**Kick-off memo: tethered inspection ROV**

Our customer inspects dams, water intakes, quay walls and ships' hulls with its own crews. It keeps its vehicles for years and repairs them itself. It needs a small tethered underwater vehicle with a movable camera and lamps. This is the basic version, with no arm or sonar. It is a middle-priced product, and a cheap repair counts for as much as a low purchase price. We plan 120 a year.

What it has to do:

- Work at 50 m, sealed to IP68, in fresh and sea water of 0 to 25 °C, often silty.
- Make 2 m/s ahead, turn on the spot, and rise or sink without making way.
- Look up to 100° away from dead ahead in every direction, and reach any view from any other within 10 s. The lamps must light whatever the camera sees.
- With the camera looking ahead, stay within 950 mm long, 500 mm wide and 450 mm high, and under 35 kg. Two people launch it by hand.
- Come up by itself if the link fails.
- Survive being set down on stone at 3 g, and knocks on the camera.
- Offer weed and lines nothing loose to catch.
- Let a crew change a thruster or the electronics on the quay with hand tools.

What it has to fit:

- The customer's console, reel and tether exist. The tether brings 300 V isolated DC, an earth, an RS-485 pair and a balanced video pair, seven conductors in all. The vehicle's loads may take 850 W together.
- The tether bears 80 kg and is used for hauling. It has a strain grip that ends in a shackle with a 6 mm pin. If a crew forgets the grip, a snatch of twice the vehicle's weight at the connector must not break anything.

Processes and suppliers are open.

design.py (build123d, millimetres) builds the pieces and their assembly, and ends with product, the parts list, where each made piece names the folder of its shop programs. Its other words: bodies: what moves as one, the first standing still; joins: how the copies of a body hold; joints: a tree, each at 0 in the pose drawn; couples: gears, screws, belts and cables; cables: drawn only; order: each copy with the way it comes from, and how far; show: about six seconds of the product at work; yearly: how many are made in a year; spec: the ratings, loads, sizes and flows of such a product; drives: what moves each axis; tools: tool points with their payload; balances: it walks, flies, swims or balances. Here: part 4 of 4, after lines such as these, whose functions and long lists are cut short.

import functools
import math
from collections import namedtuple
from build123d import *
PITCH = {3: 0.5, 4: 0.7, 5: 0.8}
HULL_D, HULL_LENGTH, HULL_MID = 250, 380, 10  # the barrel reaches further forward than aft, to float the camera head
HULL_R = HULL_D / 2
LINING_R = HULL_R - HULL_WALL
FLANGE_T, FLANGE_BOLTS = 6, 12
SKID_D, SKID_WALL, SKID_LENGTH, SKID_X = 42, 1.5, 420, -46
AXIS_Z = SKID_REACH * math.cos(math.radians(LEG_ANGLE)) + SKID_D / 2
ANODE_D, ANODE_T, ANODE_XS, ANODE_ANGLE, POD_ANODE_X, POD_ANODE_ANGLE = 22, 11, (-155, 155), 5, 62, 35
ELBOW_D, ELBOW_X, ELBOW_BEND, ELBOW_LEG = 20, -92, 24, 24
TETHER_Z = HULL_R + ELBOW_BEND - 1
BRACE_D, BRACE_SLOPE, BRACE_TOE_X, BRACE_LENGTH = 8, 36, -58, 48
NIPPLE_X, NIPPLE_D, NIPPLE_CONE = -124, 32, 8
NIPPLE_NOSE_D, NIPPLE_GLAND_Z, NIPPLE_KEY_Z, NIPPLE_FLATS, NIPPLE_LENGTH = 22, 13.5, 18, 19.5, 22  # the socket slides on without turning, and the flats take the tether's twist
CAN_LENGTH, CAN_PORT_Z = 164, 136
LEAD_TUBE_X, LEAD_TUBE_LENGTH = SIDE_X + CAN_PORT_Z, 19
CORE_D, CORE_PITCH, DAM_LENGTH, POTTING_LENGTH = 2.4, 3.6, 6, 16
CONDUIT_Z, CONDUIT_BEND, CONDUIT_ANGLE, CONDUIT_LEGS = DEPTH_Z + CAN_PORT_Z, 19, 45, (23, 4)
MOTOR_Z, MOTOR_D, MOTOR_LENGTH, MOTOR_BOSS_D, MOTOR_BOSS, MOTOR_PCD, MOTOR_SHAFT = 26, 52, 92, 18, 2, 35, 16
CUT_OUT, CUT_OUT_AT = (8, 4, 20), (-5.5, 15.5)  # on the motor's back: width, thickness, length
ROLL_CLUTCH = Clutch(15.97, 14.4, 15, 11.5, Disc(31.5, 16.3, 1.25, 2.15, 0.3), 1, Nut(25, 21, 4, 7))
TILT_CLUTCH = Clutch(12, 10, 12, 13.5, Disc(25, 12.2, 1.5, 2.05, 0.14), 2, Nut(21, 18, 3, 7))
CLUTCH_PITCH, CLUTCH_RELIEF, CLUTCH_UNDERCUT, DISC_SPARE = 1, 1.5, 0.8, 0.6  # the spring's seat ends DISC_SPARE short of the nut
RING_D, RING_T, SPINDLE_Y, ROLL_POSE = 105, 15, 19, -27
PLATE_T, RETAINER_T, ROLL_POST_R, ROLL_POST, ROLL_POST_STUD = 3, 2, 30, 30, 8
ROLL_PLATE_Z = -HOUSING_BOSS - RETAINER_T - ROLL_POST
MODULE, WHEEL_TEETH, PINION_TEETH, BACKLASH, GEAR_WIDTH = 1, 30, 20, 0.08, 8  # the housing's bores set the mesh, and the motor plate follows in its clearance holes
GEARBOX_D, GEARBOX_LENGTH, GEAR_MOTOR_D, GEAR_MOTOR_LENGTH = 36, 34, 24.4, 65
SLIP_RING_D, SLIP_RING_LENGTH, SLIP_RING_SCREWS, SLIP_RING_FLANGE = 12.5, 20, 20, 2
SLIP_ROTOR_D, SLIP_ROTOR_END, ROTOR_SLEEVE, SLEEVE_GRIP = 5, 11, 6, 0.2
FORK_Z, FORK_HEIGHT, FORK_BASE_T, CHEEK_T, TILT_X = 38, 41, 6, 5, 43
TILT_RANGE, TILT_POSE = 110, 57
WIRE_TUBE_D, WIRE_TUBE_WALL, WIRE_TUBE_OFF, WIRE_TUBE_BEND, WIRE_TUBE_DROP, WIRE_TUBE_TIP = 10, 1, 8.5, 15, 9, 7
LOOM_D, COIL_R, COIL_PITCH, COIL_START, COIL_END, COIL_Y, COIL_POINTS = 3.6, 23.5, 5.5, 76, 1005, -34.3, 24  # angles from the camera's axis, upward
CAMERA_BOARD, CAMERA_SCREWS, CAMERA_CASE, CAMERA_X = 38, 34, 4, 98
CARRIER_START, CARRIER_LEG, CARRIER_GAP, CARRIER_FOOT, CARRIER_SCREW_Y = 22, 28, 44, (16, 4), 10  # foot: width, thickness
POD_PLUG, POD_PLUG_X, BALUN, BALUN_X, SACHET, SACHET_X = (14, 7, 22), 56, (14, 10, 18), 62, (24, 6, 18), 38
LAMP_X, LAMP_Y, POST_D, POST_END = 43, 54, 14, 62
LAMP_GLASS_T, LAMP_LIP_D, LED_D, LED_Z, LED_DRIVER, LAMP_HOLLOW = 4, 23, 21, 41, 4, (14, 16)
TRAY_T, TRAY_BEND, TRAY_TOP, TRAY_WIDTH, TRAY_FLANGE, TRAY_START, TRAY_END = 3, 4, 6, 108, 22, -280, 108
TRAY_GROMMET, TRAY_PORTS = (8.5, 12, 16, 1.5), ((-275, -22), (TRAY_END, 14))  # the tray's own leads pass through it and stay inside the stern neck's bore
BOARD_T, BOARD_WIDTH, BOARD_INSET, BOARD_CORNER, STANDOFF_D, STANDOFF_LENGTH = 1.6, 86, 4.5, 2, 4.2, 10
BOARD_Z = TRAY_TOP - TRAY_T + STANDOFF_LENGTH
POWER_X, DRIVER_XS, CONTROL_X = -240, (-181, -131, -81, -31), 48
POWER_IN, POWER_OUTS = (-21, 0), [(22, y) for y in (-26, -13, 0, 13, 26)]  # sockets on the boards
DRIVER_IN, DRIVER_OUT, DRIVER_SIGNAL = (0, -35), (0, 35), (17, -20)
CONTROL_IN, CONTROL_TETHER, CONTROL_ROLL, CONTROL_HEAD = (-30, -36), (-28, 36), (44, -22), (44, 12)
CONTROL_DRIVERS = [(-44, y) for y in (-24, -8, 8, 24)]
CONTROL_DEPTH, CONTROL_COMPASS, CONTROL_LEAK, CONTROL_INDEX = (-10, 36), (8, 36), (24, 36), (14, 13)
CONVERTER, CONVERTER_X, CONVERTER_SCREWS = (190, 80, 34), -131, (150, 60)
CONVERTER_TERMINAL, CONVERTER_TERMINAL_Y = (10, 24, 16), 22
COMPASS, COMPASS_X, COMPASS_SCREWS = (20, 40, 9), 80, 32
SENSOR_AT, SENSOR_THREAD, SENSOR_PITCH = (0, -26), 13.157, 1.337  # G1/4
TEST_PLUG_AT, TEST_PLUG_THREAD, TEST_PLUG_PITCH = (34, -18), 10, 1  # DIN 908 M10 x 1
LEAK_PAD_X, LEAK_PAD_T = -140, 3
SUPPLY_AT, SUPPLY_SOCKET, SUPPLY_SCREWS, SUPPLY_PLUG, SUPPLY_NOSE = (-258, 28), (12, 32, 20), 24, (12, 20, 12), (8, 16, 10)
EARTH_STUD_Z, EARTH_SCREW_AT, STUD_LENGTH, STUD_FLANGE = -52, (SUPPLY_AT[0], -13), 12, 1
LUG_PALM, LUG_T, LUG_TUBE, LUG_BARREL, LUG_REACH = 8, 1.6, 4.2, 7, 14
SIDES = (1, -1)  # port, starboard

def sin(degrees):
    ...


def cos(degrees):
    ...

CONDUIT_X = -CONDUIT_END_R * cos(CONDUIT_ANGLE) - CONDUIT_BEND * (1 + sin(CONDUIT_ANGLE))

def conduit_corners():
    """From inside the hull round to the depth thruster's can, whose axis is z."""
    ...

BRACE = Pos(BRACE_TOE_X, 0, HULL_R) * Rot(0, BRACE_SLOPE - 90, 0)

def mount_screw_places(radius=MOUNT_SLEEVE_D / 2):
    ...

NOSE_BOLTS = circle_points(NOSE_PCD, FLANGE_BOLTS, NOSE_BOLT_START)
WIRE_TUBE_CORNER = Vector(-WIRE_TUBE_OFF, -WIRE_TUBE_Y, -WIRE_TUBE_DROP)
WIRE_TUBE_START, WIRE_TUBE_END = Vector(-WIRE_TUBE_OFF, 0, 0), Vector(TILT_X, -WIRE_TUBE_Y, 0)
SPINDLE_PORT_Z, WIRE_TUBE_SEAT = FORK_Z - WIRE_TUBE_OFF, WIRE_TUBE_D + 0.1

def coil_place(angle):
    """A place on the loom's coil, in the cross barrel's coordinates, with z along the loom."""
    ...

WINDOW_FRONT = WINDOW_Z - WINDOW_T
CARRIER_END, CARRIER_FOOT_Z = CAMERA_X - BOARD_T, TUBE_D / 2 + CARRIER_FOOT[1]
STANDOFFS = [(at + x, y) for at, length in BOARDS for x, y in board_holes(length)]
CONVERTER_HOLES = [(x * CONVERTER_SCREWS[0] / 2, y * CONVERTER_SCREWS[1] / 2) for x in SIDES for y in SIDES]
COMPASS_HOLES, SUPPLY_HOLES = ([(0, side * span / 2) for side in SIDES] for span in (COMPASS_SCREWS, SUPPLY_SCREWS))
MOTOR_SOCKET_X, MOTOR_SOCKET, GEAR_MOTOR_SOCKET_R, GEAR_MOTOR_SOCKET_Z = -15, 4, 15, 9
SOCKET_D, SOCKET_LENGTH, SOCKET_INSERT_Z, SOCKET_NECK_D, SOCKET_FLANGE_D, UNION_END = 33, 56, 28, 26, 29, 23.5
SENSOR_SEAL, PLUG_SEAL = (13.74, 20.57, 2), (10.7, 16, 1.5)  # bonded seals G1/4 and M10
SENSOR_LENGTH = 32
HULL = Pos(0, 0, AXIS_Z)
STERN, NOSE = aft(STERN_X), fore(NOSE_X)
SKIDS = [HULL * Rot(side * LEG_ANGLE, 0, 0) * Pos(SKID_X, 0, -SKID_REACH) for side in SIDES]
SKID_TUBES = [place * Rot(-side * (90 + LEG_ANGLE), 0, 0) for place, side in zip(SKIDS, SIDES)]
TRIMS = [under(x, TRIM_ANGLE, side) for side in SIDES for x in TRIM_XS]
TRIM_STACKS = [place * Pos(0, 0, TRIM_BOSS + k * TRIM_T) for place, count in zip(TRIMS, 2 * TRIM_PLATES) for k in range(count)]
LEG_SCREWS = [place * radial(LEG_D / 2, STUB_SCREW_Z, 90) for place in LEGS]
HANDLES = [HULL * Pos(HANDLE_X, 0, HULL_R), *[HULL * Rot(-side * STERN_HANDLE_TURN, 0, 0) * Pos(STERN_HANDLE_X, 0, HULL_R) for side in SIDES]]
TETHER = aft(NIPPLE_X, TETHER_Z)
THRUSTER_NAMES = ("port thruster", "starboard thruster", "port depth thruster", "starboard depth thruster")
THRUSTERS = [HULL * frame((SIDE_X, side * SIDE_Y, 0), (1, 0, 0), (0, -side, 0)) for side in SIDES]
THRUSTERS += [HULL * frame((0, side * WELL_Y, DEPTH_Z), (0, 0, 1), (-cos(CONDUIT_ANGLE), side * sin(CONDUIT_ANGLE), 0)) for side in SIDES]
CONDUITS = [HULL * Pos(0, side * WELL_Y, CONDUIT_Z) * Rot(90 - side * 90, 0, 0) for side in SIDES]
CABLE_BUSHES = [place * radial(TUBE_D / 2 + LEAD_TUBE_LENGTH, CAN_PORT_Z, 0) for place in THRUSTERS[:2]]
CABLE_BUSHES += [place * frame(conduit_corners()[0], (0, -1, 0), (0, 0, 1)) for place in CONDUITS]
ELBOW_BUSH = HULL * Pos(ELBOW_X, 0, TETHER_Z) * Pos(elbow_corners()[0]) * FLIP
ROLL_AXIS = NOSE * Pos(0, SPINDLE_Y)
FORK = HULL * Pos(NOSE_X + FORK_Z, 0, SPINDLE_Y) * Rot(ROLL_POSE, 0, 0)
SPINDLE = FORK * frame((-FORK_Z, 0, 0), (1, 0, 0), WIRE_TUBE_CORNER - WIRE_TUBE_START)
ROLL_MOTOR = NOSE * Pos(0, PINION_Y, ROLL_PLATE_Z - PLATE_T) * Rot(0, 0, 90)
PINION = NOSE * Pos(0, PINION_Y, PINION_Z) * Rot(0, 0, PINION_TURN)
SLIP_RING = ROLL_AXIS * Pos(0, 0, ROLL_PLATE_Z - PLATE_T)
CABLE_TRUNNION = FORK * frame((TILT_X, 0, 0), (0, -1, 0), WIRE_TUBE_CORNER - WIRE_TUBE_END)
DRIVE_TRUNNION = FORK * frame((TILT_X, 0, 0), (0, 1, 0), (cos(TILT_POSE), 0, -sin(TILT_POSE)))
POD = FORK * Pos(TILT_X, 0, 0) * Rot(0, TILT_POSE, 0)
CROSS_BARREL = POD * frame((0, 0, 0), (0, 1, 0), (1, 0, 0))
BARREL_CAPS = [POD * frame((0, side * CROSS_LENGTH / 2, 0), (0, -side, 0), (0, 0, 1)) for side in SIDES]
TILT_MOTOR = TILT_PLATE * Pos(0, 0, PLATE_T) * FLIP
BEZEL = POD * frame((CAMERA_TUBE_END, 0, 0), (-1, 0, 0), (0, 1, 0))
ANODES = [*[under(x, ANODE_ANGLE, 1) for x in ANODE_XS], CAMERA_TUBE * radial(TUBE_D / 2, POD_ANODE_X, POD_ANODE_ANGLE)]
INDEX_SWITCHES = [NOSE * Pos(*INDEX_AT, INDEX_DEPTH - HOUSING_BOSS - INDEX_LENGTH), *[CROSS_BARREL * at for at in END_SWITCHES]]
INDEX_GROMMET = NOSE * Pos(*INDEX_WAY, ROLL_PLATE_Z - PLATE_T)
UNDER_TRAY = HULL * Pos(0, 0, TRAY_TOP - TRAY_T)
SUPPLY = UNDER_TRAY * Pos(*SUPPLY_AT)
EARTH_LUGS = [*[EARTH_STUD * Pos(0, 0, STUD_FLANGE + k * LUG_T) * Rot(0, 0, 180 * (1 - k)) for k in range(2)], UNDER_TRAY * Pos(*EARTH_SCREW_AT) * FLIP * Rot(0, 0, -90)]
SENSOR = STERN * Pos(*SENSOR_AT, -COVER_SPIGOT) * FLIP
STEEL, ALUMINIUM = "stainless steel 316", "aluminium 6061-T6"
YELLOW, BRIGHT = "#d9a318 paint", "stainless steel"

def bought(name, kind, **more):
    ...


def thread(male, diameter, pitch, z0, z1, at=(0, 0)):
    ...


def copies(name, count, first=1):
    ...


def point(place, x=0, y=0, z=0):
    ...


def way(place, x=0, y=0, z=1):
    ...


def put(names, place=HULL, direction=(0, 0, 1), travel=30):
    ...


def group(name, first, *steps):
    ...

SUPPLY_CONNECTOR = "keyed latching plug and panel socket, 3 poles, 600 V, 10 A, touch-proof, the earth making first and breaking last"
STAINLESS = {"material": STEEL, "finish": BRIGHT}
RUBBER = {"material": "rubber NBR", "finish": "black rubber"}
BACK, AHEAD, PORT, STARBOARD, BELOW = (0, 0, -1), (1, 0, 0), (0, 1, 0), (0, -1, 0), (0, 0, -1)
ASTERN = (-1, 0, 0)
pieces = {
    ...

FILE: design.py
    **bought("Disc spring", "disc spring DIN 2093 B, 31.5 x 16.3 x 1.25, stainless 1.4568", material="stainless spring steel 301", finish=BRIGHT, grams=5.6),
    **bought("Tilt disc spring", "disc spring DIN 2093 A, 25 x 12.2 x 1.5", material="spring steel", finish="blackened spring steel", grams=4.4),
    **bought("Clutch nut", "self-locking shaft nut M15 x 1, 25 x 7, all-metal, stainless", **STAINLESS, grams=15, threads=[thread(False, ROLL_CLUTCH.thread, CLUTCH_PITCH, 0, ROLL_CLUTCH.nut.height)]),
    **bought("Tilt clutch nut", "self-locking shaft nut M12 x 1, 21 x 7, all-metal, stainless", **STAINLESS, grams=11, threads=[thread(False, TILT_CLUTCH.thread, CLUTCH_PITCH, 0, TILT_CLUTCH.nut.height)]),
    **bought("Rotor sleeve", "silicone hose 5 x 10, 6 long, notched", material="silicone", finish="white rubber", grams=0.4),
    **bought("Loom sleeve", "silicone hose 3.5 x 10, 6 long, notched", material="silicone", finish="white rubber", grams=0.5),
    **{k: v for name in ("Earth stud", "Anode stud")
       for k, v in bought(name, "weld stud M4 x 12, ISO 13918 PT, stainless", **STAINLESS, grams=1.1, threads=[thread(True, 4, PITCH[4], 2, STUD_LENGTH)]).items()},
    **bought("Anode", "sacrificial zinc button anode 22 x 11, tapped M4", material="zinc", finish="zinc", grams=25, threads=[thread(False, 4, PITCH[4], 0, ANODE_T)]),
    **bought("Earth lug", "bare ring terminal 2.5 mm2, M4", material="copper", finish="tin", grams=1.2),
    **bought("Tilt bush", "flanged plain bush 16 x 18 x 6, flange 24, plastic", material="acetal (POM)", finish="dark grey plastic", grams=0.8),
    **bought("Cable bush", "push-in rubber cable bush for a 10 mm bore, with two holes for cores of 2.4 mm", **RUBBER, grams=0.7),
    **bought("Lead potting", "polyurethane potting compound for underwater cable entries", material="TPU", finish="black rubber", grams=1.2),
    **bought("Tray grommet", "rubber grommet for a 12 mm hole, bore 8.5, 3 mm panel", **RUBBER, grams=0.7),
    **{k: v for name in ("Tilt grommet", "Index grommet") for k, v in bought(name, "anti-vibration rubber grommet for a 7.5 mm hole, bore 5, 3 mm panel, 70 Shore A", **RUBBER, grams=0.2).items()},
    **bought("Elbow bush", "push-in rubber cable bush for a 14 mm bore", **RUBBER, grams=0.8),
    **bought("Tilt spacer", "aluminium round spacer M3 x 10, plain, outside 5", material=ALUMINIUM, finish="aluminium", grams=0.3),
    **bought("Roll post", "male-female hexagon standoff M4 x 30 + 8, 7 across flats, brass", material="brass", finish="brass", grams=11,
             threads=[thread(True, 4, PITCH[4], -1.5 * PITCH[4], -ROLL_POST_STUD), thread(False, 4, PITCH[4], ROLL_POST, ROLL_POST - ROLL_POST_STUD)]),
    **{k: v for name, size in (("Motor screw", "ISO4762 M4x16"), ("Leg screw", "ISO4762 M4x12"), ("Nose screw", "ISO4762 M4x16"), ("Post screw", "ISO4762 M4x10"), ("Tray screw", "ISO4762 M4x10"),
                               ("Gearbox screw", "ISO4762 M3x8"), ("Converter screw", "ISO4762 M3x8"), ("Compass screw", "ISO4762 M3x8"), ("Slip ring screw", "ISO4762 M3x5"), ("Board screw", "ISO4762 M3x8"),
                               ("Cheek screw", "ISO4762 M3x12"), ("Tilt plate screw", "ISO4762 M3x16"), ("Camera screw", "TAPPING 2.2x6.5"), ("Mount screw", "ISO10642 M3x8"), ("Set screw", "ISO4026 M4x5"),
                               ("Propeller washer", "ISO7089 M5"), ("Propeller nut", "ISO7040 M5"), ("Drive pin", "ISO2338 2.5x16"), ("Cheek dowel", "ISO2338 3x10"),
                               ("Aft trim screw", "ISO4762 M4x20"), ("Forward trim screw", "ISO4762 M4x12"), ("Carrier screw", "ISO4762 M4x8"), ("Supply screw", "ISO4762 M3x8"),
                               ("Earth nut", "ISO10511 M4"), ("Earth screw", "ISO4762 M4x8"), ("Standoff", "STANDOFF M3x10"), ("Tray nut", "CLINCH M4")) for k, v in bought(name, size, **STAINLESS).items()},
    **bought("Stern screw", "ISO4762 M4x16", material=STEEL, finish=YELLOW),
    **bought("Camera", "CCD board camera 38 x 38, 700 lines, 12 V, 1.5 W, with 3.6 mm lens", material="FR4", finish="black plastic", grams=25),
    **bought("Video balun", "passive video balun, 75 to 100 ohm, isolating, self-adhesive", material="ABS", finish="black plastic", grams=4),
    **bought("Pod plug", "keyed wire-to-wire plug and socket, 12 ways, 2 mm pitch, 3 A, crimp contacts, on an adhesive mount", material="PA6", finish="white plastic", grams=3),
    **bought("Pod desiccant", "self-adhesive silica gel pack 2 g", material="PET", finish="white plastic", grams=2.2),
    **bought("Index magnet", "MAGNET 6x3"),
    **bought("End magnet", "MAGNET 8x3"),
    **bought("Index switch", "Hall switch 4.5 to 24 V, 4 mT, open collector, side-sensing, potted in a 4 x 24 sleeve", material="brass", finish="brass", grams=2),
    **bought("LED module", "LED lamp module 24 V 20 W, dimmable, with driver, thermal foldback and reflector", material=ALUMINIUM, finish="aluminium", grams=12),
    **bought("Lamp glass", "toughened glass disc 27 x 4", material="glass", finish="clear", grams=6),
    **bought("Converter", "isolated DC-DC converter 300 V to 24 V, 850 W, fused, conduction cooled", material=ALUMINIUM, finish="aluminium", grams=1000,
             threads=[thread(False, 3, PITCH[3], 0, -7, at) for at in CONVERTER_HOLES]),
    **bought("Supply socket", SUPPLY_CONNECTOR, material="PA6", finish="black plastic", grams=10, threads=[thread(False, 3, PITCH[3], 0, -7, at) for at in SUPPLY_HOLES]),
    **bought("Supply plug", SUPPLY_CONNECTOR, material="PA6", finish="black plastic", grams=6),
    **bought("Compass", "tilt-compensated compass module, 5 V, I2C, potted", material="ABS", finish="black plastic", grams=12, threads=[thread(False, 3, PITCH[3], 0, -7, at) for at in COMPASS_HOLES]),
    **bought("Depth sensor", "pressure sensor G1/4, 0 to 10 bar, 5 V, stainless steel 316", **STAINLESS, grams=70, threads=[thread(True, SENSOR_THREAD, SENSOR_PITCH, 0, -12)]),
    **bought("Test plug", "screw plug DIN908 M10x1, stainless steel 316, hexagon socket 5", **STAINLESS, grams=7, threads=[thread(True, TEST_PLUG_THREAD, TEST_PLUG_PITCH, 0, -8)]),
    **bought("Sensor seal", "bonded seal G 1/4, stainless ring, nitrile lip", **STAINLESS, grams=2),
    **bought("Plug seal", "bonded seal M10, stainless ring, nitrile lip", **STAINLESS, grams=1),
    **bought("Leak sensor", "self-adhesive leak sensor pad 30 x 16, 5 V", material="foam", finish="white plastic", grams=2),
    **bought("Desiccant", "self-adhesive silica gel pack 10 g", material="PET", finish="white plastic", grams=11),
}

bodies, joints, drives, joins, cartridges = {"hull": []}, [], [], [], []
for k, (name, place) in enumerate(zip(THRUSTER_NAMES, THRUSTERS)):
    n, pair = k + 1, 2 * k + 1
    one = lambda piece: f"{piece}-{n}"
    propeller = f"{('Left', 'Right')[k % 2]} propeller-{k // 2 + 1}"
    inner, outer, seals = (copies(piece, 2, pair) for piece in ("Shaft bearing inner", "Shaft bearing outer", "Shaft seal"))
    bodies[f"{name} rotor"] = [*map(one, ("Thruster motor shaft", "Coupling", "Set screw", "Propeller shaft", "Drive pin", "Propeller washer", "Propeller nut")), propeller, *inner]
    joints.append({"name": name, "type": "hinge", "on": "hull", "moves": f"{name} rotor", "at": point(place), "axis": way(place)})
    drives.append({"joint": name, "by": [one("Thruster motor"), one("Thruster motor shaft")], "rated": 0.34, "peak": 0.5, "speed": 25200})
    joins += [[ring, one("Propeller shaft"), "press"] for ring in (*inner, one("Drive pin"))] + [[ring, one("Thruster neck"), "press"] for ring in (*outer, *seals)]
    joins.append([one("Motor cut-out"), one("Thruster motor"), "glue"])
    cartridges += [
        group(f"shaft {n}", one("Propeller shaft"), put([inner[0], outer[0]], place, BACK, 55), put([inner[1], outer[1]], place, travel=20)),
        {"group": f"motor {n}", "steps": [
            {"put": [one("Thruster motor"), one("Thruster motor shaft")]}, put(one("Coupling"), place, BACK, 20), put(one("Set screw"), place, AHEAD, 10),
            put(one("Motor mount"), place, BACK, 35), put(copies("Motor screw", 2, pair), place, BACK, 20), put(one("Motor cut-out"), place, travel=10)]},
        group(f"cartridge {n}", one("Thruster neck"), put(f"@shaft {n}", place, travel=115), put(one("Bearing circlip"), place, travel=35),
              *[put(ring, place, BACK, 50) for ring in (seals[0], one("Seal spacer"), seals[1])], put(f"@motor {n}", place, travel=35),
              *[put(screw, place * at, travel=12) for screw, at in zip(copies("Mount screw", 3, 3 * k + 1), mount_screw_places())], put(one("End O-ring"), place, travel=130)),
        put(f"@cartridge {n}", place, BACK, 210), put(one("Drive pin"), place, PORT, 18), put(one("Duct"), place, BACK, 50), put(one("Duct circlip"), place, BACK, 40),
        put(propeller, place, BACK, 35), put(one("Propeller washer"), place, BACK, 15), put(one("Propeller nut"), place, BACK, 15),
        group(f"cap {n}", f"{('Nose cone', 'Top cap')[k // 2]}-{k % 2 + 1}", put(f"End O-ring-{n + 4}", place, BACK, 20)), put(f"@cap {n}", place, travel=45)]

# Roll wheel and clutch shaft turn with the fork until their clutches slip
bodies["fork"] = ["Spindle-1", "Fork base-1", "Cable cheek-1", "Drive cheek-1", "Cable trunnion-1", "Drive trunnion-1", "Wire tube-1", "Roll wheel-1", "Set screw-6", "Slip ring rotor-1", "Rotor sleeve-1",
                  "Loom sleeve-1", "Gear motor shaft-2", "Clutch washer-1", "Disc spring-1", "Clutch nut-1", "Clutch shaft-1", "Clutch lining-1", "Tilt clutch nut-1", "Clutch O-ring-1", "Clutch cover-1",
                  "Index magnet-1", "End magnet-1", *[copy for name in ("Cheek screw", "Cheek dowel", "Spindle bearing inner", "Tilt disc spring") for copy in copies(name, 2)]]
bodies["roll pinion"] = ["Gear motor shaft-1", "Roll pinion-1", "Pinion bearing inner-1", "Set screw-5"]
bodies["pod"] = ["Cross barrel-1", "Camera tube-1", "Gear motor-2", "Tilt motor plate-1", "Bezel-1", "Window O-ring-1", "Window-1", "Window ring-1", "Camera-1", *copies("End O-ring", 3, 9),
                 *copies("Gearbox screw", 4, 5), *copies("Tilt spacer", 3), *copies("Tilt plate screw", 3), *copies("Camera screw", 4), *copies("Tilt grommet", 3), *copies("Trunnion O-ring", 4),
                 "Camera carrier-1", "Carrier screw-1", "Pod plug-1", "Pod desiccant-1", "Video balun-1", "Anode stud-3", "Anode-3", "Loom cage-1", *copies("Index switch", 2, 2),
                 *[copy for name in ("Barrel cap", "Tilt bush", "Lamp post", "Lamp housing", "LED module", "Lamp O-ring", "Lamp glass", "Lamp head") for copy in copies(name, 2)]]
joints += [{"name": "camera roll", "type": "hinge", "on": "hull", "moves": "fork", "at": point(ROLL_AXIS), "axis": way(ROLL_AXIS)},
           {"name": "roll pinion", "type": "hinge", "on": "hull", "moves": "roll pinion", "at": point(PINION), "axis": way(PINION)},
           {"name": "camera tilt", "type": "hinge", "on": "fork", "moves": "pod", "at": point(POD), "axis": way(POD, *PORT), "range": [-TILT_RANGE - TILT_POSE, TILT_RANGE - TILT_POSE]}]
drives += [{"joint": "camera roll", "by": ["Gear motor-1", "Gear motor shaft-1"], "rated": 2.8, "peak": 4.2, "speed": 20},
           {"joint": "camera tilt", "by": ["Gear motor-2", "Gear motor shaft-2"], "rated": 2, "peak": 3, "speed": 30}]

# The welds are TIG; the studs are shot on by capacitor discharge. Lead tubes and conduits are sealed from inside the open barrel, and the girth seams are closed and dressed before the leg stubs go on.
# The side cans get their sockets after strut and lead tube are on; the necks and the seal bores of all cans and of the cross barrel are finished after the last weld.
# Bearings and lip seals are drawn at their nominal sizes, without the grip that they are sold or ground with
# Set screws, socket nut, clutch cover, roll posts and all screws of motors, mounts, cheek, trim plates and legs go in with medium thread lock; the cheek screws are A4-80.
welds = [("Hull barrel-1", other) for other in ("Tray bearer-1", "Stern head-1", "Nose head-1", *copies("Handle", 3), "Tether elbow-1", "Elbow brace-1", "Elbow doubler-1", *copies("Leg stub", 4), *copies("Trim boss", 4),
                                               *[copy for name in ("Hull frame", "Anode stud", "Thruster well", "Thruster strut", "Lead tube", "Thruster conduit") for copy in copies(name, 2)])]
welds += [("Stern head-1", "Stern neck-1"), ("Nose head-1", "Nose neck-1"), ("Tether elbow-1", "Elbow brace-1"), ("Tether elbow-1", "Connector nipple-1"),
          ("Fork base-1", "Spindle-1"), ("Fork base-1", "Cable cheek-1"), ("Cable cheek-1", "Cable trunnion-1"), ("Hull frame-1", "Earth stud-1"), ("Wire tube-1", "Spindle-1"),
          ("Wire tube-1", "Cable trunnion-1"), ("Cross barrel-1", "Camera tube-1"), ("Camera tube-1", "Anode stud-3"), ("Drive cheek-1", "Drive trunnion-1"), ("Elbow doubler-1", "Tether elbow-1")]
for n in (1, 2):
    welds += [(f"Skid-{n}", other) for other in (f"Skid well-{n}", f"Ballast bar-{n}", f"Skid cap-{n}", f"Skid nose-{n}", *copies("Skid leg", 2, 2 * n - 1))]
    welds += [(f"Thruster can-{n}", f"Thruster strut-{n}"), (f"Thruster can-{n}", f"Lead tube-{n}"), (f"Thruster can-{n + 2}", f"Thruster well-{n}"), (f"Thruster can-{n + 2}", f"Thruster conduit-{n}")]
    welds += [("Stern head-1", f"Leg stub-{2 * n - 1}"), (f"Lamp post-{n}", "Camera tube-1"), *[(f"Tray rail-{n}", floor) for floor in copies("Hull frame", 2)]]
    joins += [[f"Lamp housing-{n}", f"Lamp post-{n}", "solder"], [f"LED module-{n}", f"Lamp housing-{n}", "glue"],
              [f"Tilt bush-{n}", f"Barrel cap-{n}", "press"], [f"Cheek dowel-{n}", "Fork base-1", "press"], [f"Spindle seal-{n}", "Roll housing-1", "press"],
              [f"Spindle bearing inner-{n}", "Spindle-1", "press"], [f"Cable bush-{n}", f"Lead tube-{n}", "press"],
              [f"Cable bush-{n + 2}", f"Thruster conduit-{n}", "press"], [f"Lead potting-{n}", f"Lead tube-{n}", "glue"], [f"Lead potting-{n + 2}", f"Thruster conduit-{n}", "glue"],
              [f"Tray grommet-{n}", "Tray-1", "press"], [f"Index switch-{n + 1}", "Loom cage-1", "glue"]]
for n in (1, 2, 3):
    joins += [[f"Tilt grommet-{n}", "Tilt motor plate-1", "press"], [f"Tilt grommet-{n}", f"Tilt spacer-{n}", "press"]]
joins += [["Index magnet-1", "Spindle-1", "glue"], ["Index switch-1", "Roll housing-1", "glue"], *[[unit, "Camera carrier-1", "glue"] for unit in ("Pod plug-1", "Pod desiccant-1", "Video balun-1")]]
joins += [["End magnet-1", "Fork base-1", "glue"], ["Pinion bearing inner-1", "Roll pinion-1", "press"], ["Index grommet-1", "Roll motor plate-1", "press"], ["Loom sleeve-1", "Cable trunnion-1", "press"]]
joins += [[a, b, "weld"] for a, b in welds] + [[clinched, "Tray-1", "press"] for clinched in (*copies("Standoff", len(STANDOFFS)), "Tray nut-1")]
joins += [["Elbow bush-1", "Tether elbow-1", "press"], ["Rotor sleeve-1", "Slip ring rotor-1", "press"], ["Rotor sleeve-1", "Spindle-1", "press"], ["Desiccant-1", "Tray-1", "glue"], ["Leak sensor-1", "Hull barrel-1", "glue"]]

order = [{"put": ["Hull barrel-1"]}, *[{"put": [f"Thruster well-{n}"], "path": [[0, -side * 60, 0], [HULL_LENGTH, 0, 0]]} for n, side in zip((1, 2), SIDES)],
         put("Hull frame-1", direction=ASTERN), put("Earth stud-1", direction=ASTERN), put("Hull frame-2", direction=AHEAD, travel=140), put(copies("Tray rail", 2), direction=ASTERN, travel=300),
         put("Tray bearer-1", direction=AHEAD, travel=90), put("Elbow doubler-1", direction=ASTERN, travel=150)]
for n, side in zip((1, 2), SIDES):
    order += [put(f"Thruster can-{n + 2}", travel=200), put(f"Thruster conduit-{n}", direction=(0, side, 0), travel=45),
              group(f"side can {n}", f"Thruster can-{n}", put([f"Thruster strut-{n}", f"Lead tube-{n}"], direction=(0, -side, 0))), put(f"@side can {n}", direction=(0, side, 0))]
order += [
    group("stern", "Stern head-1", put("Stern neck-1", STERN)), put("@stern", STERN, travel=110), group("nose", "Nose head-1", put("Nose neck-1", NOSE)), put("@nose", NOSE),
    *[put(name, place) for name, place in zip(copies("Handle", 3), HANDLES)], group("elbow", "Tether elbow-1", put("Connector nipple-1", TETHER)), put("@elbow", travel=40), put("Elbow brace-1"), put(copies("Anode stud", 2), ANODES[0])]
for n in (1, 2):
    order += [put(copies("Leg stub", 2, 2 * n - 1), SKIDS[n - 1], BELOW), put(copies("Trim boss", 2, 2 * n - 1), TRIMS[2 * n - 1])]
# Each motor's cores are drawn out through its open can and pull their bush home; they are potted, and then get their plug.
# The socket's leads go down the elbow before their ends are made up, and only its nut is turned.
order += [
    *[{"put": [name], "path": [way(place, z=30), [0, -point(place, z=30)[1], AXIS_Z + 25 - point(place, z=30)[2]], [-HULL_LENGTH - HULL_R, 0, 0]]}
      for name, place in zip([*copies("Cable bush", 4), "Elbow bush-1"], [*CABLE_BUSHES, ELBOW_BUSH])],
    {"put": copies("Lead potting", 4), "in_place": "poured"},
    put("Connector O-ring-1", TETHER), put(["Tether socket-1", "Socket nut-1", "Tether plug-1", "Tether gland nut-1"], TETHER),
    *[put(name, direction=ASTERN, travel=140) for name in (*copies("Earth lug", 2), "Earth nut-1")], *cartridges]
for n, place in zip((1, 2), SKIDS):
    order += [group(f"skid {n}", f"Skid-{n}", put(f"Skid well-{n}", SKID_TUBES[n - 1], travel=SKID_D),
                    put(f"Ballast bar-{n}", direction=ASTERN, travel=SKID_LENGTH), put(f"Skid nose-{n}", direction=AHEAD), put(f"Skid cap-{n}", direction=ASTERN),
                    put(copies("Skid leg", 2, 2 * n - 1), place)), put(f"@skid {n}", place, BELOW), put(copies("Leg screw", 2, 2 * n - 1), LEG_SCREWS[2 * n - 1], travel=15)]
order += [
    group("fork", "Spindle-1", put("Wire tube-1", SPINDLE, AHEAD), put("Cable trunnion-1", CABLE_TRUNNION, ASTERN), put("Cable cheek-1", FORK, PORT),
          {"put": ["Fork base-1"], "path": [way(FORK, FORK_BASE_T, 0, 0), way(FORK, 0, 0, 2 * FORK_HEIGHT)]},
          put(copies("Cheek dowel", 2), FORK, PORT), put("Index magnet-1", SPINDLE, AHEAD, 10), put("End magnet-1", FORK, AHEAD, 10)),
    {"group": "tilt motor", "steps": [{"put": ["Gear motor-2", "Gear motor shaft-2"]}, put("Tilt motor plate-1", TILT_MOTOR), put(copies("Gearbox screw", 4, 5), TILT_MOTOR),
                                      put(copies("Tilt grommet", 3), TILT_MOTOR), put("Clutch shaft-1", TILT_MOTOR), put("Set screw-6", DRIVE_TRUNNION, AHEAD, 35)]},
    *[group(f"barrel cap {n}", f"Barrel cap-{n}", put(copies("Trunnion O-ring", 2, 2 * n - 1), BARREL_CAPS[n - 1]), put(f"Tilt bush-{n}", BARREL_CAPS[n - 1], BACK),
            put(f"End O-ring-{n + 8}", BARREL_CAPS[n - 1])) for n in (1, 2)],
    group("tilt drive", "@barrel cap 1", put(copies("Tilt spacer", 3), FORK, STARBOARD), put("@tilt motor", FORK, STARBOARD, 55), put(copies("Tilt plate screw", 3), FORK, STARBOARD, 75)),
    group("drive cheek", "Drive cheek-1", put("Drive trunnion-1", FORK, PORT), put("Clutch O-ring-1", FORK, PORT, 15)),
    group("cage", "Loom cage-1", put(copies("Index switch", 2, 2), FORK, PORT)),
    group("bezel", "Bezel-1", put("Window O-ring-1", BEZEL, BACK), put("Window-1", BEZEL, BACK), put("Window ring-1", BEZEL, BACK), put("End O-ring-11", BEZEL)),
    group("carrier", "Camera carrier-1", put(["Pod plug-1", "Pod desiccant-1", "Video balun-1"], POD, PORT, 45)),
    group("camera tube", "Camera tube-1", put("Lamp post-1", POD, PORT), put("Lamp post-2", POD, STARBOARD), put("Anode stud-3", ANODES[2])),
    # The tilt motor's lead is plugged in through the open end. Cap 2 is threaded on the slip ring's leads; these are wound into the cage, tied at its eye and led on to the camera tube,
    # where their contacts are pushed into the pod plug. Then cage and cap go in.
    group("pod", "Cross barrel-1", put("@camera tube", POD, AHEAD), *[put(copies(name, 2), POD, AHEAD, 45) for name in ("Lamp housing", "LED module", "Lamp O-ring", "Lamp glass", "Lamp head")],
          put("@tilt drive", POD, PORT, 100), put("@cage", POD, STARBOARD, 90), put("@barrel cap 2", POD, STARBOARD), put("Anode-3", ANODES[2])),
    group("roll housing", "Roll housing-1", *[put(seal, NOSE) for seal in copies("Spindle seal", 2)], put("Nose O-ring-1", NOSE, BACK, 40)),
    group("pinion", "Roll pinion-1", put(["Pinion bearing inner-1", "Pinion bearing outer-1"], NOSE, travel=10)),
    {"group": "roll motor", "steps": [{"put": ["Gear motor-1", "Gear motor shaft-1"]}, put("Roll motor plate-1", NOSE), put(copies("Gearbox screw", 4), NOSE), put("Index grommet-1", NOSE, travel=10)]},
    # The slip ring goes in while the fork is still empty: a cord draws its own leads, sleeved and without a plug, through spindle, wire tube and trunnion.
    group("head", "@fork", put("@roll housing", NOSE, BACK, 90),
          put(["Spindle bearing inner-1", "Spindle bearing outer-1"], NOSE, BACK, 70), put("Bearing spacer-1", NOSE, BACK, 65), put(["Spindle bearing inner-2", "Spindle bearing outer-2"], NOSE, BACK, 45),
          put("Bearing retainer-1", NOSE, BACK, 40), put("Index switch-1", NOSE, BACK, 50),
          *[put(name, NOSE, BACK, 40) for name in ("Roll wheel-1", "@pinion", "Clutch washer-1", "Disc spring-1", "Clutch nut-1")], put(copies("Roll post", 3), NOSE, BACK, 40),
          put("Rotor sleeve-1", NOSE, BACK), put("@roll motor", NOSE, BACK), put(copies("Post screw", 3), NOSE, BACK, 75), put("Set screw-5", PINION, AHEAD, 40),
          put(["Slip ring-1", "Slip ring rotor-1"], NOSE, BACK, 90), put(copies("Slip ring screw", 2), NOSE, BACK, 75), put("Loom sleeve-1", FORK, PORT, 20)),
    # The head is bolted to the nose before it gets its pod: the empty fork, turned aside, leaves each of the twelve screws free for a straight driver.
    put("@head", NOSE, travel=145),
    *[{"put": [name], "path": [way(NOSE, z=FORK_Z - RING_T + 2), way(SPINDLE, 0, math.copysign(RING_D, Vector(point(SPINDLE.inverse() * NOSE, *at)).Y), 0)]}
      for name, at in zip(copies("Nose screw", FLANGE_BOLTS), NOSE_BOLTS)],  # they go in straight, with the fork turned aside
    put("@pod", FORK, PORT), put("@drive cheek", FORK, PORT, 45), put(copies("Cheek screw", 2), FORK, PORT),
    *[put(name, FORK, PORT) for name in ("Clutch lining-1", *copies("Tilt disc spring", 2), "Tilt clutch nut-1", "Clutch cover-1")],
    put("@carrier", POD, AHEAD, 100), put("Carrier screw-1", POD, AHEAD, 95), put("Camera-1", POD, AHEAD), put(copies("Camera screw", 4), POD, AHEAD), put("@bezel", POD, AHEAD),
    {"put": ["Leak sensor-1"], "path": [[0, 0, 110], [-200, 0, 0]]},
    group("stern cover", "Stern cover-1", put("Sensor seal-1", SENSOR), put("Depth sensor-1", SENSOR), put("Plug seal-1", STERN), put("Test plug-1", STERN),
          put("Stern O-ring-1", STERN, BACK, 50)),
    group("tray", "Tray-1", put(copies("Standoff", len(STANDOFFS)), direction=BELOW), put(["Tray nut-1", *copies("Tray grommet", 2)]), put(["Converter-1", "Compass-1", "Desiccant-1"], direction=BELOW),
          put(["Supply socket-1", "Supply plug-1"], direction=BELOW), put([*copies("Converter screw", 4), *copies("Compass screw", 2), *copies("Supply screw", 2)]),
          put("Earth lug-3", direction=BELOW), put("Earth screw-1", direction=BELOW), put("@stern cover", STERN, travel=45), put(copies("Tray screw", 3), direction=AHEAD),
          put(["Power board-1", *copies("Driver board", 4), "Control board-1"]), put(copies("Board screw", len(STANDOFFS)))),
    # The supply plug stays on the hull's leads, and is pushed into its socket when the tray has 100 still to go; it is drawn first when the tray comes out.
    put("@tray", STERN, travel=465), put(copies("Stern screw", FLANGE_BOLTS), STERN), put(copies("Anode", 2), ANODES[0])]
order += [put(name, place, travel=20) for name, place in zip(copies("Trim plate", len(TRIM_STACKS)), TRIM_STACKS)]
order += [put([f"Aft trim screw-{n}", f"Forward trim screw-{n}"], TRIMS[2 * n - 1], travel=20) for n in (1, 2)]


def lead(diameter, finish, corners, body="hull", handover=None, spare=0):
    """A cable along straight runs, bent at each corner; handover is (corner, body) where it passes to a link that moves, and spare widens the bends."""
    radius, through = 3.1 * diameter + spare, [[body, list(corners[0]), list((corners[1] - corners[0]).normalized())]]
    for k, (before, corner, after) in enumerate(zip(corners, corners[1:], corners[2:]), 1):
        body = handover[1] if handover and k >= handover[0] else body
        into, out = (corner - before).normalized(), (after - corner).normalized()
        half = math.radians(into.get_angle(out)) / 2
        reach, middle = radius * math.tan(half), corner + (out - into).normalized() * radius * (1 / math.cos(half) - 1)
        through += [[body, list(at), list(heading)] for at, heading in ((corner - into * reach, into), (middle, (into + out).normalized()), (corner + out * reach, out))]
    return {"d": diameter, "finish": finish, "through": [*through, [body, list(corners[-1]), list((corners[-1] - corners[-2]).normalized())]]}


def twin(diameter, finishes, corners, apart, body="hull"):
    """Two cores that run side by side; apart is the vector from one to the other at the first corner."""
    cores, half = [{"d": diameter, "finish": finish, "through": []} for finish in finishes], Vector(apart) / 2
    before = (corners[1] - corners[0]).normalized()
    for _, at, heading in lead(diameter, None, corners, body, spare=half.length)["through"]:
        half, before = half - (before + Vector(heading)) * half.dot(Vector(heading)) / (1 + before.dot(Vector(heading))), Vector(heading)
        for core, side in zip(cores, SIDES):
            core["through"].append([body, list(Vector(at) + half * side), heading])
    return cores


def switch_wires(corners, across, body="hull"):
    """A Hall switch's supply and return, with its signal between them; across is the way in which they lie side by side at first."""
    return [*twin(1, POLES, corners, Vector(across) * 2.2, body), lead(1, SIGNAL_LEAD, corners, body, spare=1.1)]


def on(place, *points):
    return [Vector(point(place, *at)) for at in points]


def riser(board_x, socket_at, height):
    """Out of a board's socket and straight up."""
    return on(HULL * Pos(board_x + socket_at[0], socket_at[1]), (0, 0, BOARD_Z + BOARD_T), (0, 0, height))


def through_tongue(y, top, bottom):
    """Down through the tray's forward grommet."""
    return on(HULL * Pos(*TRAY_PORTS[1]), (0, y, top), (0, y, bottom))


def tether_run(y, inward=0):
    """From the socket's insert through the elbow into the hull; inward: toward the centre of the bend."""
    sweep_in = (ELBOW_BEND - inward) * math.tan(math.radians(22.5)) - ELBOW_BEND
    return on(HULL * Pos(ELBOW_X, y, TETHER_Z), (NIPPLE_X - SOCKET_INSERT_Z - ELBOW_X, 0, -inward), (sweep_in, 0, -inward), (-inward, 0, sweep_in), (-inward, 0, -ELBOW_BEND - ELBOW_LEG - 16))


def from_lug(place):
    return on(place, (LUG_REACH - 3, 0, LUG_TUBE / 2), (LUG_REACH + 22, 0, LUG_TUBE / 2))


def head_loom():
    """From the slip ring's rotor through spindle, wire tube and trunnion, round the coil and on to the pod plug."""
    start, port = on(SPINDLE, (0, 0, ROLL_PLATE_Z - PLATE_T + SLIP_ROTOR_END), (0, 0, SPINDLE_PORT_Z))
    corner, end = on(FORK, WIRE_TUBE_CORNER, WIRE_TUBE_END)
    sweep_in = WIRE_TUBE_BEND * (1 - math.tan(math.radians(22.5)))
    coil = [CROSS_BARREL * coil_place(COIL_START + (COIL_END - COIL_START) * k / COIL_POINTS) for k in range(COIL_POINTS + 1)]
    loom = lead(LOOM_D, HEAD_LEAD, [start, port, *[corner + (toward - corner).normalized() * sweep_in for toward in (port, end)], end,
                                    *on(POD, (0, -44.5, 0), (14.5, COIL_Y - 0.3, 0)), *on(coil[0], (0, 0, -9.1), (0, 0, 0))], "fork", (5, "pod"))
    loom["through"] += [["pod", point(place), way(place)] for place in coil[1:-1]]
    loom["through"] += lead(LOOM_D, HEAD_LEAD, on(coil[-1], (0, 0, 0), (0, 0, 7.5)) + on(POD, (23.5, -14, -3), (38, -12, 1), (46, 0, PLUG_Z - 1), (POD_PLUG_X, 0, PLUG_Z)), "pod")["through"]
    return loom


def conduit_sweep():
    """Three corners that keep a lead near the middle of the conduit's bend."""
    third = (180 - CONDUIT_ANGLE) / 3
    centre = Vector(CONDUIT_X + CONDUIT_BEND, conduit_corners()[0].Y + CONDUIT_LEGS[0])
    return [centre + Vector(-cos(third * (k + 0.5)), sin(third * (k + 0.5))) * CONDUIT_BEND / cos(third / 2) for k in range(3)]


def motor_cores(place, *run):
    """From the socket on a thruster motor's back through the can's port, and on along the run."""
    corners = on(place, (MOTOR_SOCKET_X, 0, MOTOR_Z + MOTOR_LENGTH + MOTOR_SOCKET), (MOTOR_SOCKET_X, 0, CAN_PORT_Z))
    return twin(CORE_D, POLES, corners + [corner for part in run for corner in part], way(place, 0, CORE_PITCH, 0))


def into_supply(y):
    """Up into the supply plug."""
    return on(SUPPLY * Pos(0, y, -SUPPLY_SOCKET[2] - SUPPLY_PLUG[2]), (0, 0, -36), (0, 0, 0))


POWER_LEAD, RETURN_LEAD, EARTH_LEAD, SIGNAL_LEAD, HEAD_LEAD = "red rubber", "black rubber", "green rubber", "grey rubber", "white rubber"
POLES = (POWER_LEAD, RETURN_LEAD)
CONVERTER_END = CONVERTER_X - CONVERTER[0] / 2 - CONVERTER_TERMINAL[0]
TERMINAL_Z = TRAY_TOP - TRAY_T - CONVERTER_TERMINAL[2]

# Rails. The console holds the mains fuse, the insulation monitor and the stop button, which cuts the 300 V of the tether and so every drive. Its RS-485 port is isolated and biased.
#   300 V, 3 A: tether socket -> 2 x 0.5 mm2 -> supply plug -> converter (isolated, fused). The socket's seventh pole is the earth: it goes to the stud on the aft frame,
#     and from there by the same plug to the tray. Both leads have a loop in the stern head, which lets the tray out 200 before the plug must be drawn.
#   24 V, 35 A: converter -> 2 x 4 mm2 -> power board -> 2 x 1.5 mm2 each to four driver boards (15 A fuses) and to the control board (5 A fuse). The controller keeps the sum under 35 A.
#   The converter's 60 W of loss go through the tray to the stern cover and through the air to the hull: about 80 C at full power in water of 25 C.
#   12 V, 2 A and 5 V, 1 A: regulators on the control board; 12 V for the roll and tilt motors and, behind a resettable fuse of 0.35 A, for the pod; 5 V for logic and the hull's sensors.
# Loads.
#   Thruster motors, 7.8 A at full command and at rest: one driver board each, an H bridge with a shunt in the motor's line and a comparator that opens all four switches above 11.5 A, either way.
#     Two cores of 1.5 mm2, potted in lead tube or conduit; a cut-out on the motor's back lies in series, in the motor's plug. Command and current sense by a 6-core lead;
#     the controller holds the mean of any minute to 7.8 A.
#   Roll motor and encoder, limited to 0.6 A: DRV8871 on the control board; 6-core lead. Index switch: an input, by three wires.
#   Tilt motor and encoder, limited to 0.6 A: second DRV8871; the tilt's two switches: an input each; lamps, 2 x 0.85 A: a quick fuse of 2 A and a MOSFET;
#     camera, 0.13 A: a balun beside it sends its video, balanced and free of ground, up the tether's second pair.
#     These pass the 12-way slip ring (motor 2, encoder 2, switches 2, 12 V 2, lamps 2, video 2), whose leads run in one PTFE sleeve through spindle, wire tube and cable trunnion,
#     and round the coil that takes up the tilt, to the pod plug.
#     Roll and tilt are zeroed on their switches, which see spindle and fork themselves, whenever these are passed; the tilt's close 13 degrees before the ends of its range.
#   Depth sensor, compass and leak pad: inputs of the control board, a lead each. Commands come by RS-485 on the tether's first pair.
# The other leads from hull to tray are laced into a loom over the boards, with a loop that reaches the stern, where they are plugged in as the tray slides home.
# The tray's own leads pass its grommets and stay within 57 of its axis.
cables = [
    lead(4, POWER_LEAD, tether_run(2.2) + on(HULL, (-130, 6, 57), (-200, 6, 57), (-200, 66, 60), (-200, 66, -76), (-216, -52, -80), (-250, -44, -66)) + into_supply(-3)),
    *twin(2, POLES, on(HULL * Pos(0, CONVERTER_TERMINAL_Y, TERMINAL_Z), (SUPPLY_AT[0] + SUPPLY_SOCKET[0] / 2, 0, 0), (CONVERTER_END, 0, 0)), (0, 4, 0)),
    lead(4, SIGNAL_LEAD, tether_run(-2.2) + on(HULL, (-160, -34, 90), (-160, 36, 96)) + riser(CONTROL_X, CONTROL_TETHER, 96)[::-1]),
    lead(2.5, EARTH_LEAD, tether_run(0, 3.2) + on(HULL, (-130, 0, 64), (-194, 0, 64), (-194, 76, 66), (-196, 76, EARTH_STUD_Z)) + from_lug(EARTH_LUGS[0])[::-1]),
    lead(2.5, EARTH_LEAD, from_lug(EARTH_LUGS[1]) + on(HULL, (-188, -60, -90), (-200, 0, -104), (-214, 74, -80)) + into_supply(5)),
    lead(2.5, EARTH_LEAD, on(EARTH_LUGS[2] * Pos(0, 0, LUG_TUBE / 2), (LUG_REACH - 3, 0, 0), (SUPPLY_AT[1] - SUPPLY_SOCKET[1] / 2 - EARTH_SCREW_AT[1], 0, 0))),
    *[lead(3.6, finish, on(HULL * Pos(0, -2 * side), (CONVERTER_END, -CONVERTER_TERMINAL_Y, TERMINAL_Z), (*TRAY_PORTS[0], TERMINAL_Z), (*TRAY_PORTS[0], 48))
           + riser(POWER_X + 3.6 * side, POWER_IN, 48)[::-1]) for side, finish in zip(SIDES, (POWER_LEAD, RETURN_LEAD))],
    *switch_wires(on(INDEX_SWITCHES[0], (0, 0, 0), (0, 0, -10)) + on(INDEX_GROMMET, (0, 0, 14), (0, 0, -60)) + on(HULL, (170, -46, 86), (-84, -24, 86), (-84, -24, 56))
                  + riser(CONTROL_X, CONTROL_INDEX, 56)[::-1], (0, 0, 1)),
    lead(3.5, SIGNAL_LEAD, riser(CONTROL_X, CONTROL_ROLL, 62) + on(HULL, (-80, -14, 62), (-80, -14, 92), (134, -40, 92), (134, -40, -21))
         + on(ROLL_MOTOR * Pos(-GEAR_MOTOR_SOCKET_R, 0, -GEAR_MOTOR_LENGTH), (0, 0, -22), (0, 0, GEAR_MOTOR_SOCKET_Z))),
    lead(4, SIGNAL_LEAD, riser(CONTROL_X, CONTROL_HEAD, 60) + on(HULL, (-76, 12, 60), (-76, 12, 92), (140, 12, 92)) + on(SLIP_RING, (0, 0, -60), (0, 0, -SLIP_RING_LENGTH))),
    lead(3, SIGNAL_LEAD, riser(CONTROL_X, CONTROL_DEPTH, 42) + through_tongue(-2, 42, -38) + on(HULL, (CONVERTER_END + 4, 0, -38)) + on(SENSOR, (0, 0, SENSOR_LENGTH + 10), (0, 0, SENSOR_LENGTH + SENSOR_SEAL[2]))),
    lead(2.5, SIGNAL_LEAD, riser(CONTROL_X, CONTROL_COMPASS, 38) + through_tongue(2, 38, -24) + on(UNDER_TRAY, (COMPASS_X, 0, -27), (COMPASS_X, 0, -COMPASS[2]))),
    lead(2, SIGNAL_LEAD, riser(CONTROL_X, CONTROL_LEAK, 52) + on(HULL, (40, 44, 52), (-190, 44, 52), (LEAK_PAD_X, 72, 30), (LEAK_PAD_X, 72, -60), (LEAK_PAD_X, 0, -95), (LEAK_PAD_X, 0, LEAK_PAD_T - LINING_R))),
]
for k, (board_x, socket_at) in enumerate([*[(x, DRIVER_IN) for x in DRIVER_XS], (CONTROL_X, CONTROL_IN)]):
    lane = on(HULL, (DRIVER_XS[0] + 10, 5 * k - 28, 44), (board_x + socket_at[0] - 24, 5 * k - 28, 44)) if k else []
    cables += twin(CORE_D, POLES, riser(POWER_X, POWER_OUTS[k], 44) + lane + riser(board_x, socket_at, 44)[::-1], (CORE_PITCH, 0, 0))
for k, x in enumerate(DRIVER_XS):
    cables.append(lead(2.5, SIGNAL_LEAD, riser(CONTROL_X, CONTROL_DRIVERS[3 - k], 38) + riser(x, DRIVER_SIGNAL, 38)[::-1]))
for k, side in enumerate(SIDES):
    height = 66 + 7 * k
    cables += motor_cores(THRUSTERS[k], on(HULL, (LEAD_TUBE_X, side * 80, 0), (LEAD_TUBE_X, side * 80, 40), (60, side * 56, height), (-150 - 10 * k, side * 56, height), (-150 - 10 * k, 16 + 8 * k, height)),
                          riser(DRIVER_XS[3 - k], DRIVER_OUT, height)[::-1])
    cables += motor_cores(THRUSTERS[k + 2], on(CONDUITS[k], *conduit_sweep()[::-1]),
                          on(HULL, (CONDUIT_X, side * 70, CONDUIT_Z), (CONDUIT_X - 30, side * 62, height + 14), (-208 - 8 * k, side * 62, height + 14), (-208 - 8 * k, 22 + 12 * k, height + 14)),
                          riser(DRIVER_XS[1 - k], DRIVER_OUT, height + 14)[::-1])
for place in THRUSTERS:
    tails = on(place * Pos(0, 0, MOTOR_Z + MOTOR_LENGTH + MOTOR_SOCKET / 2), (*CUT_OUT_AT, 0), (MOTOR_SOCKET_X, CUT_OUT_AT[1], 0), (MOTOR_SOCKET_X, 6, 0))
    cables += twin(CORE_D, (POWER_LEAD, POWER_LEAD), tails, way(place, 0, CORE_D + 0.1, 0))
CAMERA_BACK, PAIR = CARRIER_END - CAMERA_CASE, 1.4
PLUG_Z, BALUN_Z = (CARRIER_GAP - POD_PLUG[1]) / 2, (BALUN[1] - CARRIER_GAP) / 2


def from_plug(y, z=0):
    """Out of the pod plug's front, and across the tube."""
    return on(POD, (POD_PLUG_X + POD_PLUG[2], y, PLUG_Z + z), (POD_PLUG_X + POD_PLUG[2] + 8.5 + z, y, PLUG_Z + z), (POD_PLUG_X + POD_PLUG[2] + 8.5 + z, 2 * y, 1 - 2 * z))


cables += [
    head_loom(),
    # the tilt motor's pair and its encoder's four cores, which are tied to the motor inside the coil
    *twin(1.8, (HEAD_LEAD, HEAD_LEAD), on(TILT_MOTOR * Pos(-GEAR_MOTOR_SOCKET_R, 0, GEAR_MOTOR_SOCKET_Z - GEAR_MOTOR_LENGTH), (0, 0, 0), (0, 0, -7))
          + on(POD, (12.5, -31, -9.5), (12.5, -7, -9.5), (34, -7, -3)) + from_plug(-2)[::-1], way(POD, 1.9, 0, 0), "pod"),
    # the tilt's switches
    *[wire for place, y, z in zip(INDEX_SWITCHES[1:], (-3.5, -1), (-0.5, 4.5))
      for wire in switch_wires(on(place, (0, 0, 0), (0, 0, -6)) + on(POD, (24, -5.5, z), (38, -5.5, z)) + from_plug(y, -2)[::-1], way(place, 0, 1, 0), "pod")],
    # the camera's supply, and its video by way of the balun
    *[lead(1.3, HEAD_LEAD, from_plug(half + 0.5)[:2] + on(POD, (POD_PLUG_X + POD_PLUG[2] + 8.5, half + 0.5, 5), (CAMERA_BACK, half + 0.5, 5)), "pod") for half in (-PAIR / 2, PAIR / 2)],
    lead(1.6, HEAD_LEAD, from_plug(2.8)[:2] + on(POD, (BALUN_X + BALUN[2] + 6.5, 3, BALUN_Z), (BALUN_X + BALUN[2], 3, BALUN_Z)), "pod"),
    lead(1.6, HEAD_LEAD, on(POD, (BALUN_X + BALUN[2], -2, BALUN_Z), (BALUN_X + BALUN[2] + 6, -2, BALUN_Z), (BALUN_X + BALUN[2] + 6, 0, -4), (CAMERA_BACK, 0, -4)), "pod"),
    *[lead(1.3, HEAD_LEAD, from_plug(side * 5 + half) + on(POD * Pos(0, 0, half), (LAMP_X, side * 18, 0), (LAMP_X, side * LAMP_Y, 0), (LAMP_X + LED_Z - LED_DRIVER, side * LAMP_Y, 0)), "pod")
      for side in SIDES for half in (-PAIR / 2, PAIR / 2)],
]

product = {
    "name": "Underwater inspection ROV",
    "yearly": 120,
    "pieces": pieces,
    "bodies": bodies,
    "joins": joins,
    "joints": joints,
    "couples": [{"follows": "roll pinion", "drive": "camera roll", "ratio": -WHEEL_TEETH / PINION_TEETH, "between": ["Roll pinion-1", "Roll wheel-1"]}],
    "drives": drives,
    "tools": [{"on": "Window-1", "at": point(BEZEL, z=WINDOW_FRONT), "payload_kg": 0}],
    "balances": True,
    "cables": cables,
    "order": order,
    "show": [{"light": True, "seconds": 0.4},
             {"move": {"port depth thruster": -1440, "starboard depth thruster": 1440, "camera tilt": -TILT_POSE, "camera roll": -ROLL_POSE}, "seconds": 1.4},
             {"move": {"port thruster": -1440, "starboard thruster": 1440, "camera tilt": 10 - TILT_RANGE - TILT_POSE}, "seconds": 1.4},
             {"move": {"port thruster": -3600, "starboard thruster": -720, "camera roll": 360, "camera tilt": -2 * TILT_POSE}, "seconds": 2.2},
             {"move": {"port depth thruster": 0, "starboard depth thruster": 0, "camera tilt": 0}, "seconds": 1.2}],
    # The loads are the 80 kg that the tether bears, at its eye, and a snatch of twice the vehicle's weight at the connector.
    "spec": {"grams": 29000, "depth_m": 50, "volts": 300, "watts": 850, "ip": 68, "mates": [["Stern cover-1", "G1/4"]],
             "loads": [{"on": "Elbow brace-1", "newtons": 785, "way": [0, 0, 1], "at": point(HULL * BRACE, z=BRACE_LENGTH / 2)},
                       {"on": "Connector nipple-1", "newtons": 570, "way": [0, 0, 1], "at": point(TETHER, z=NIPPLE_LENGTH)}]},
}
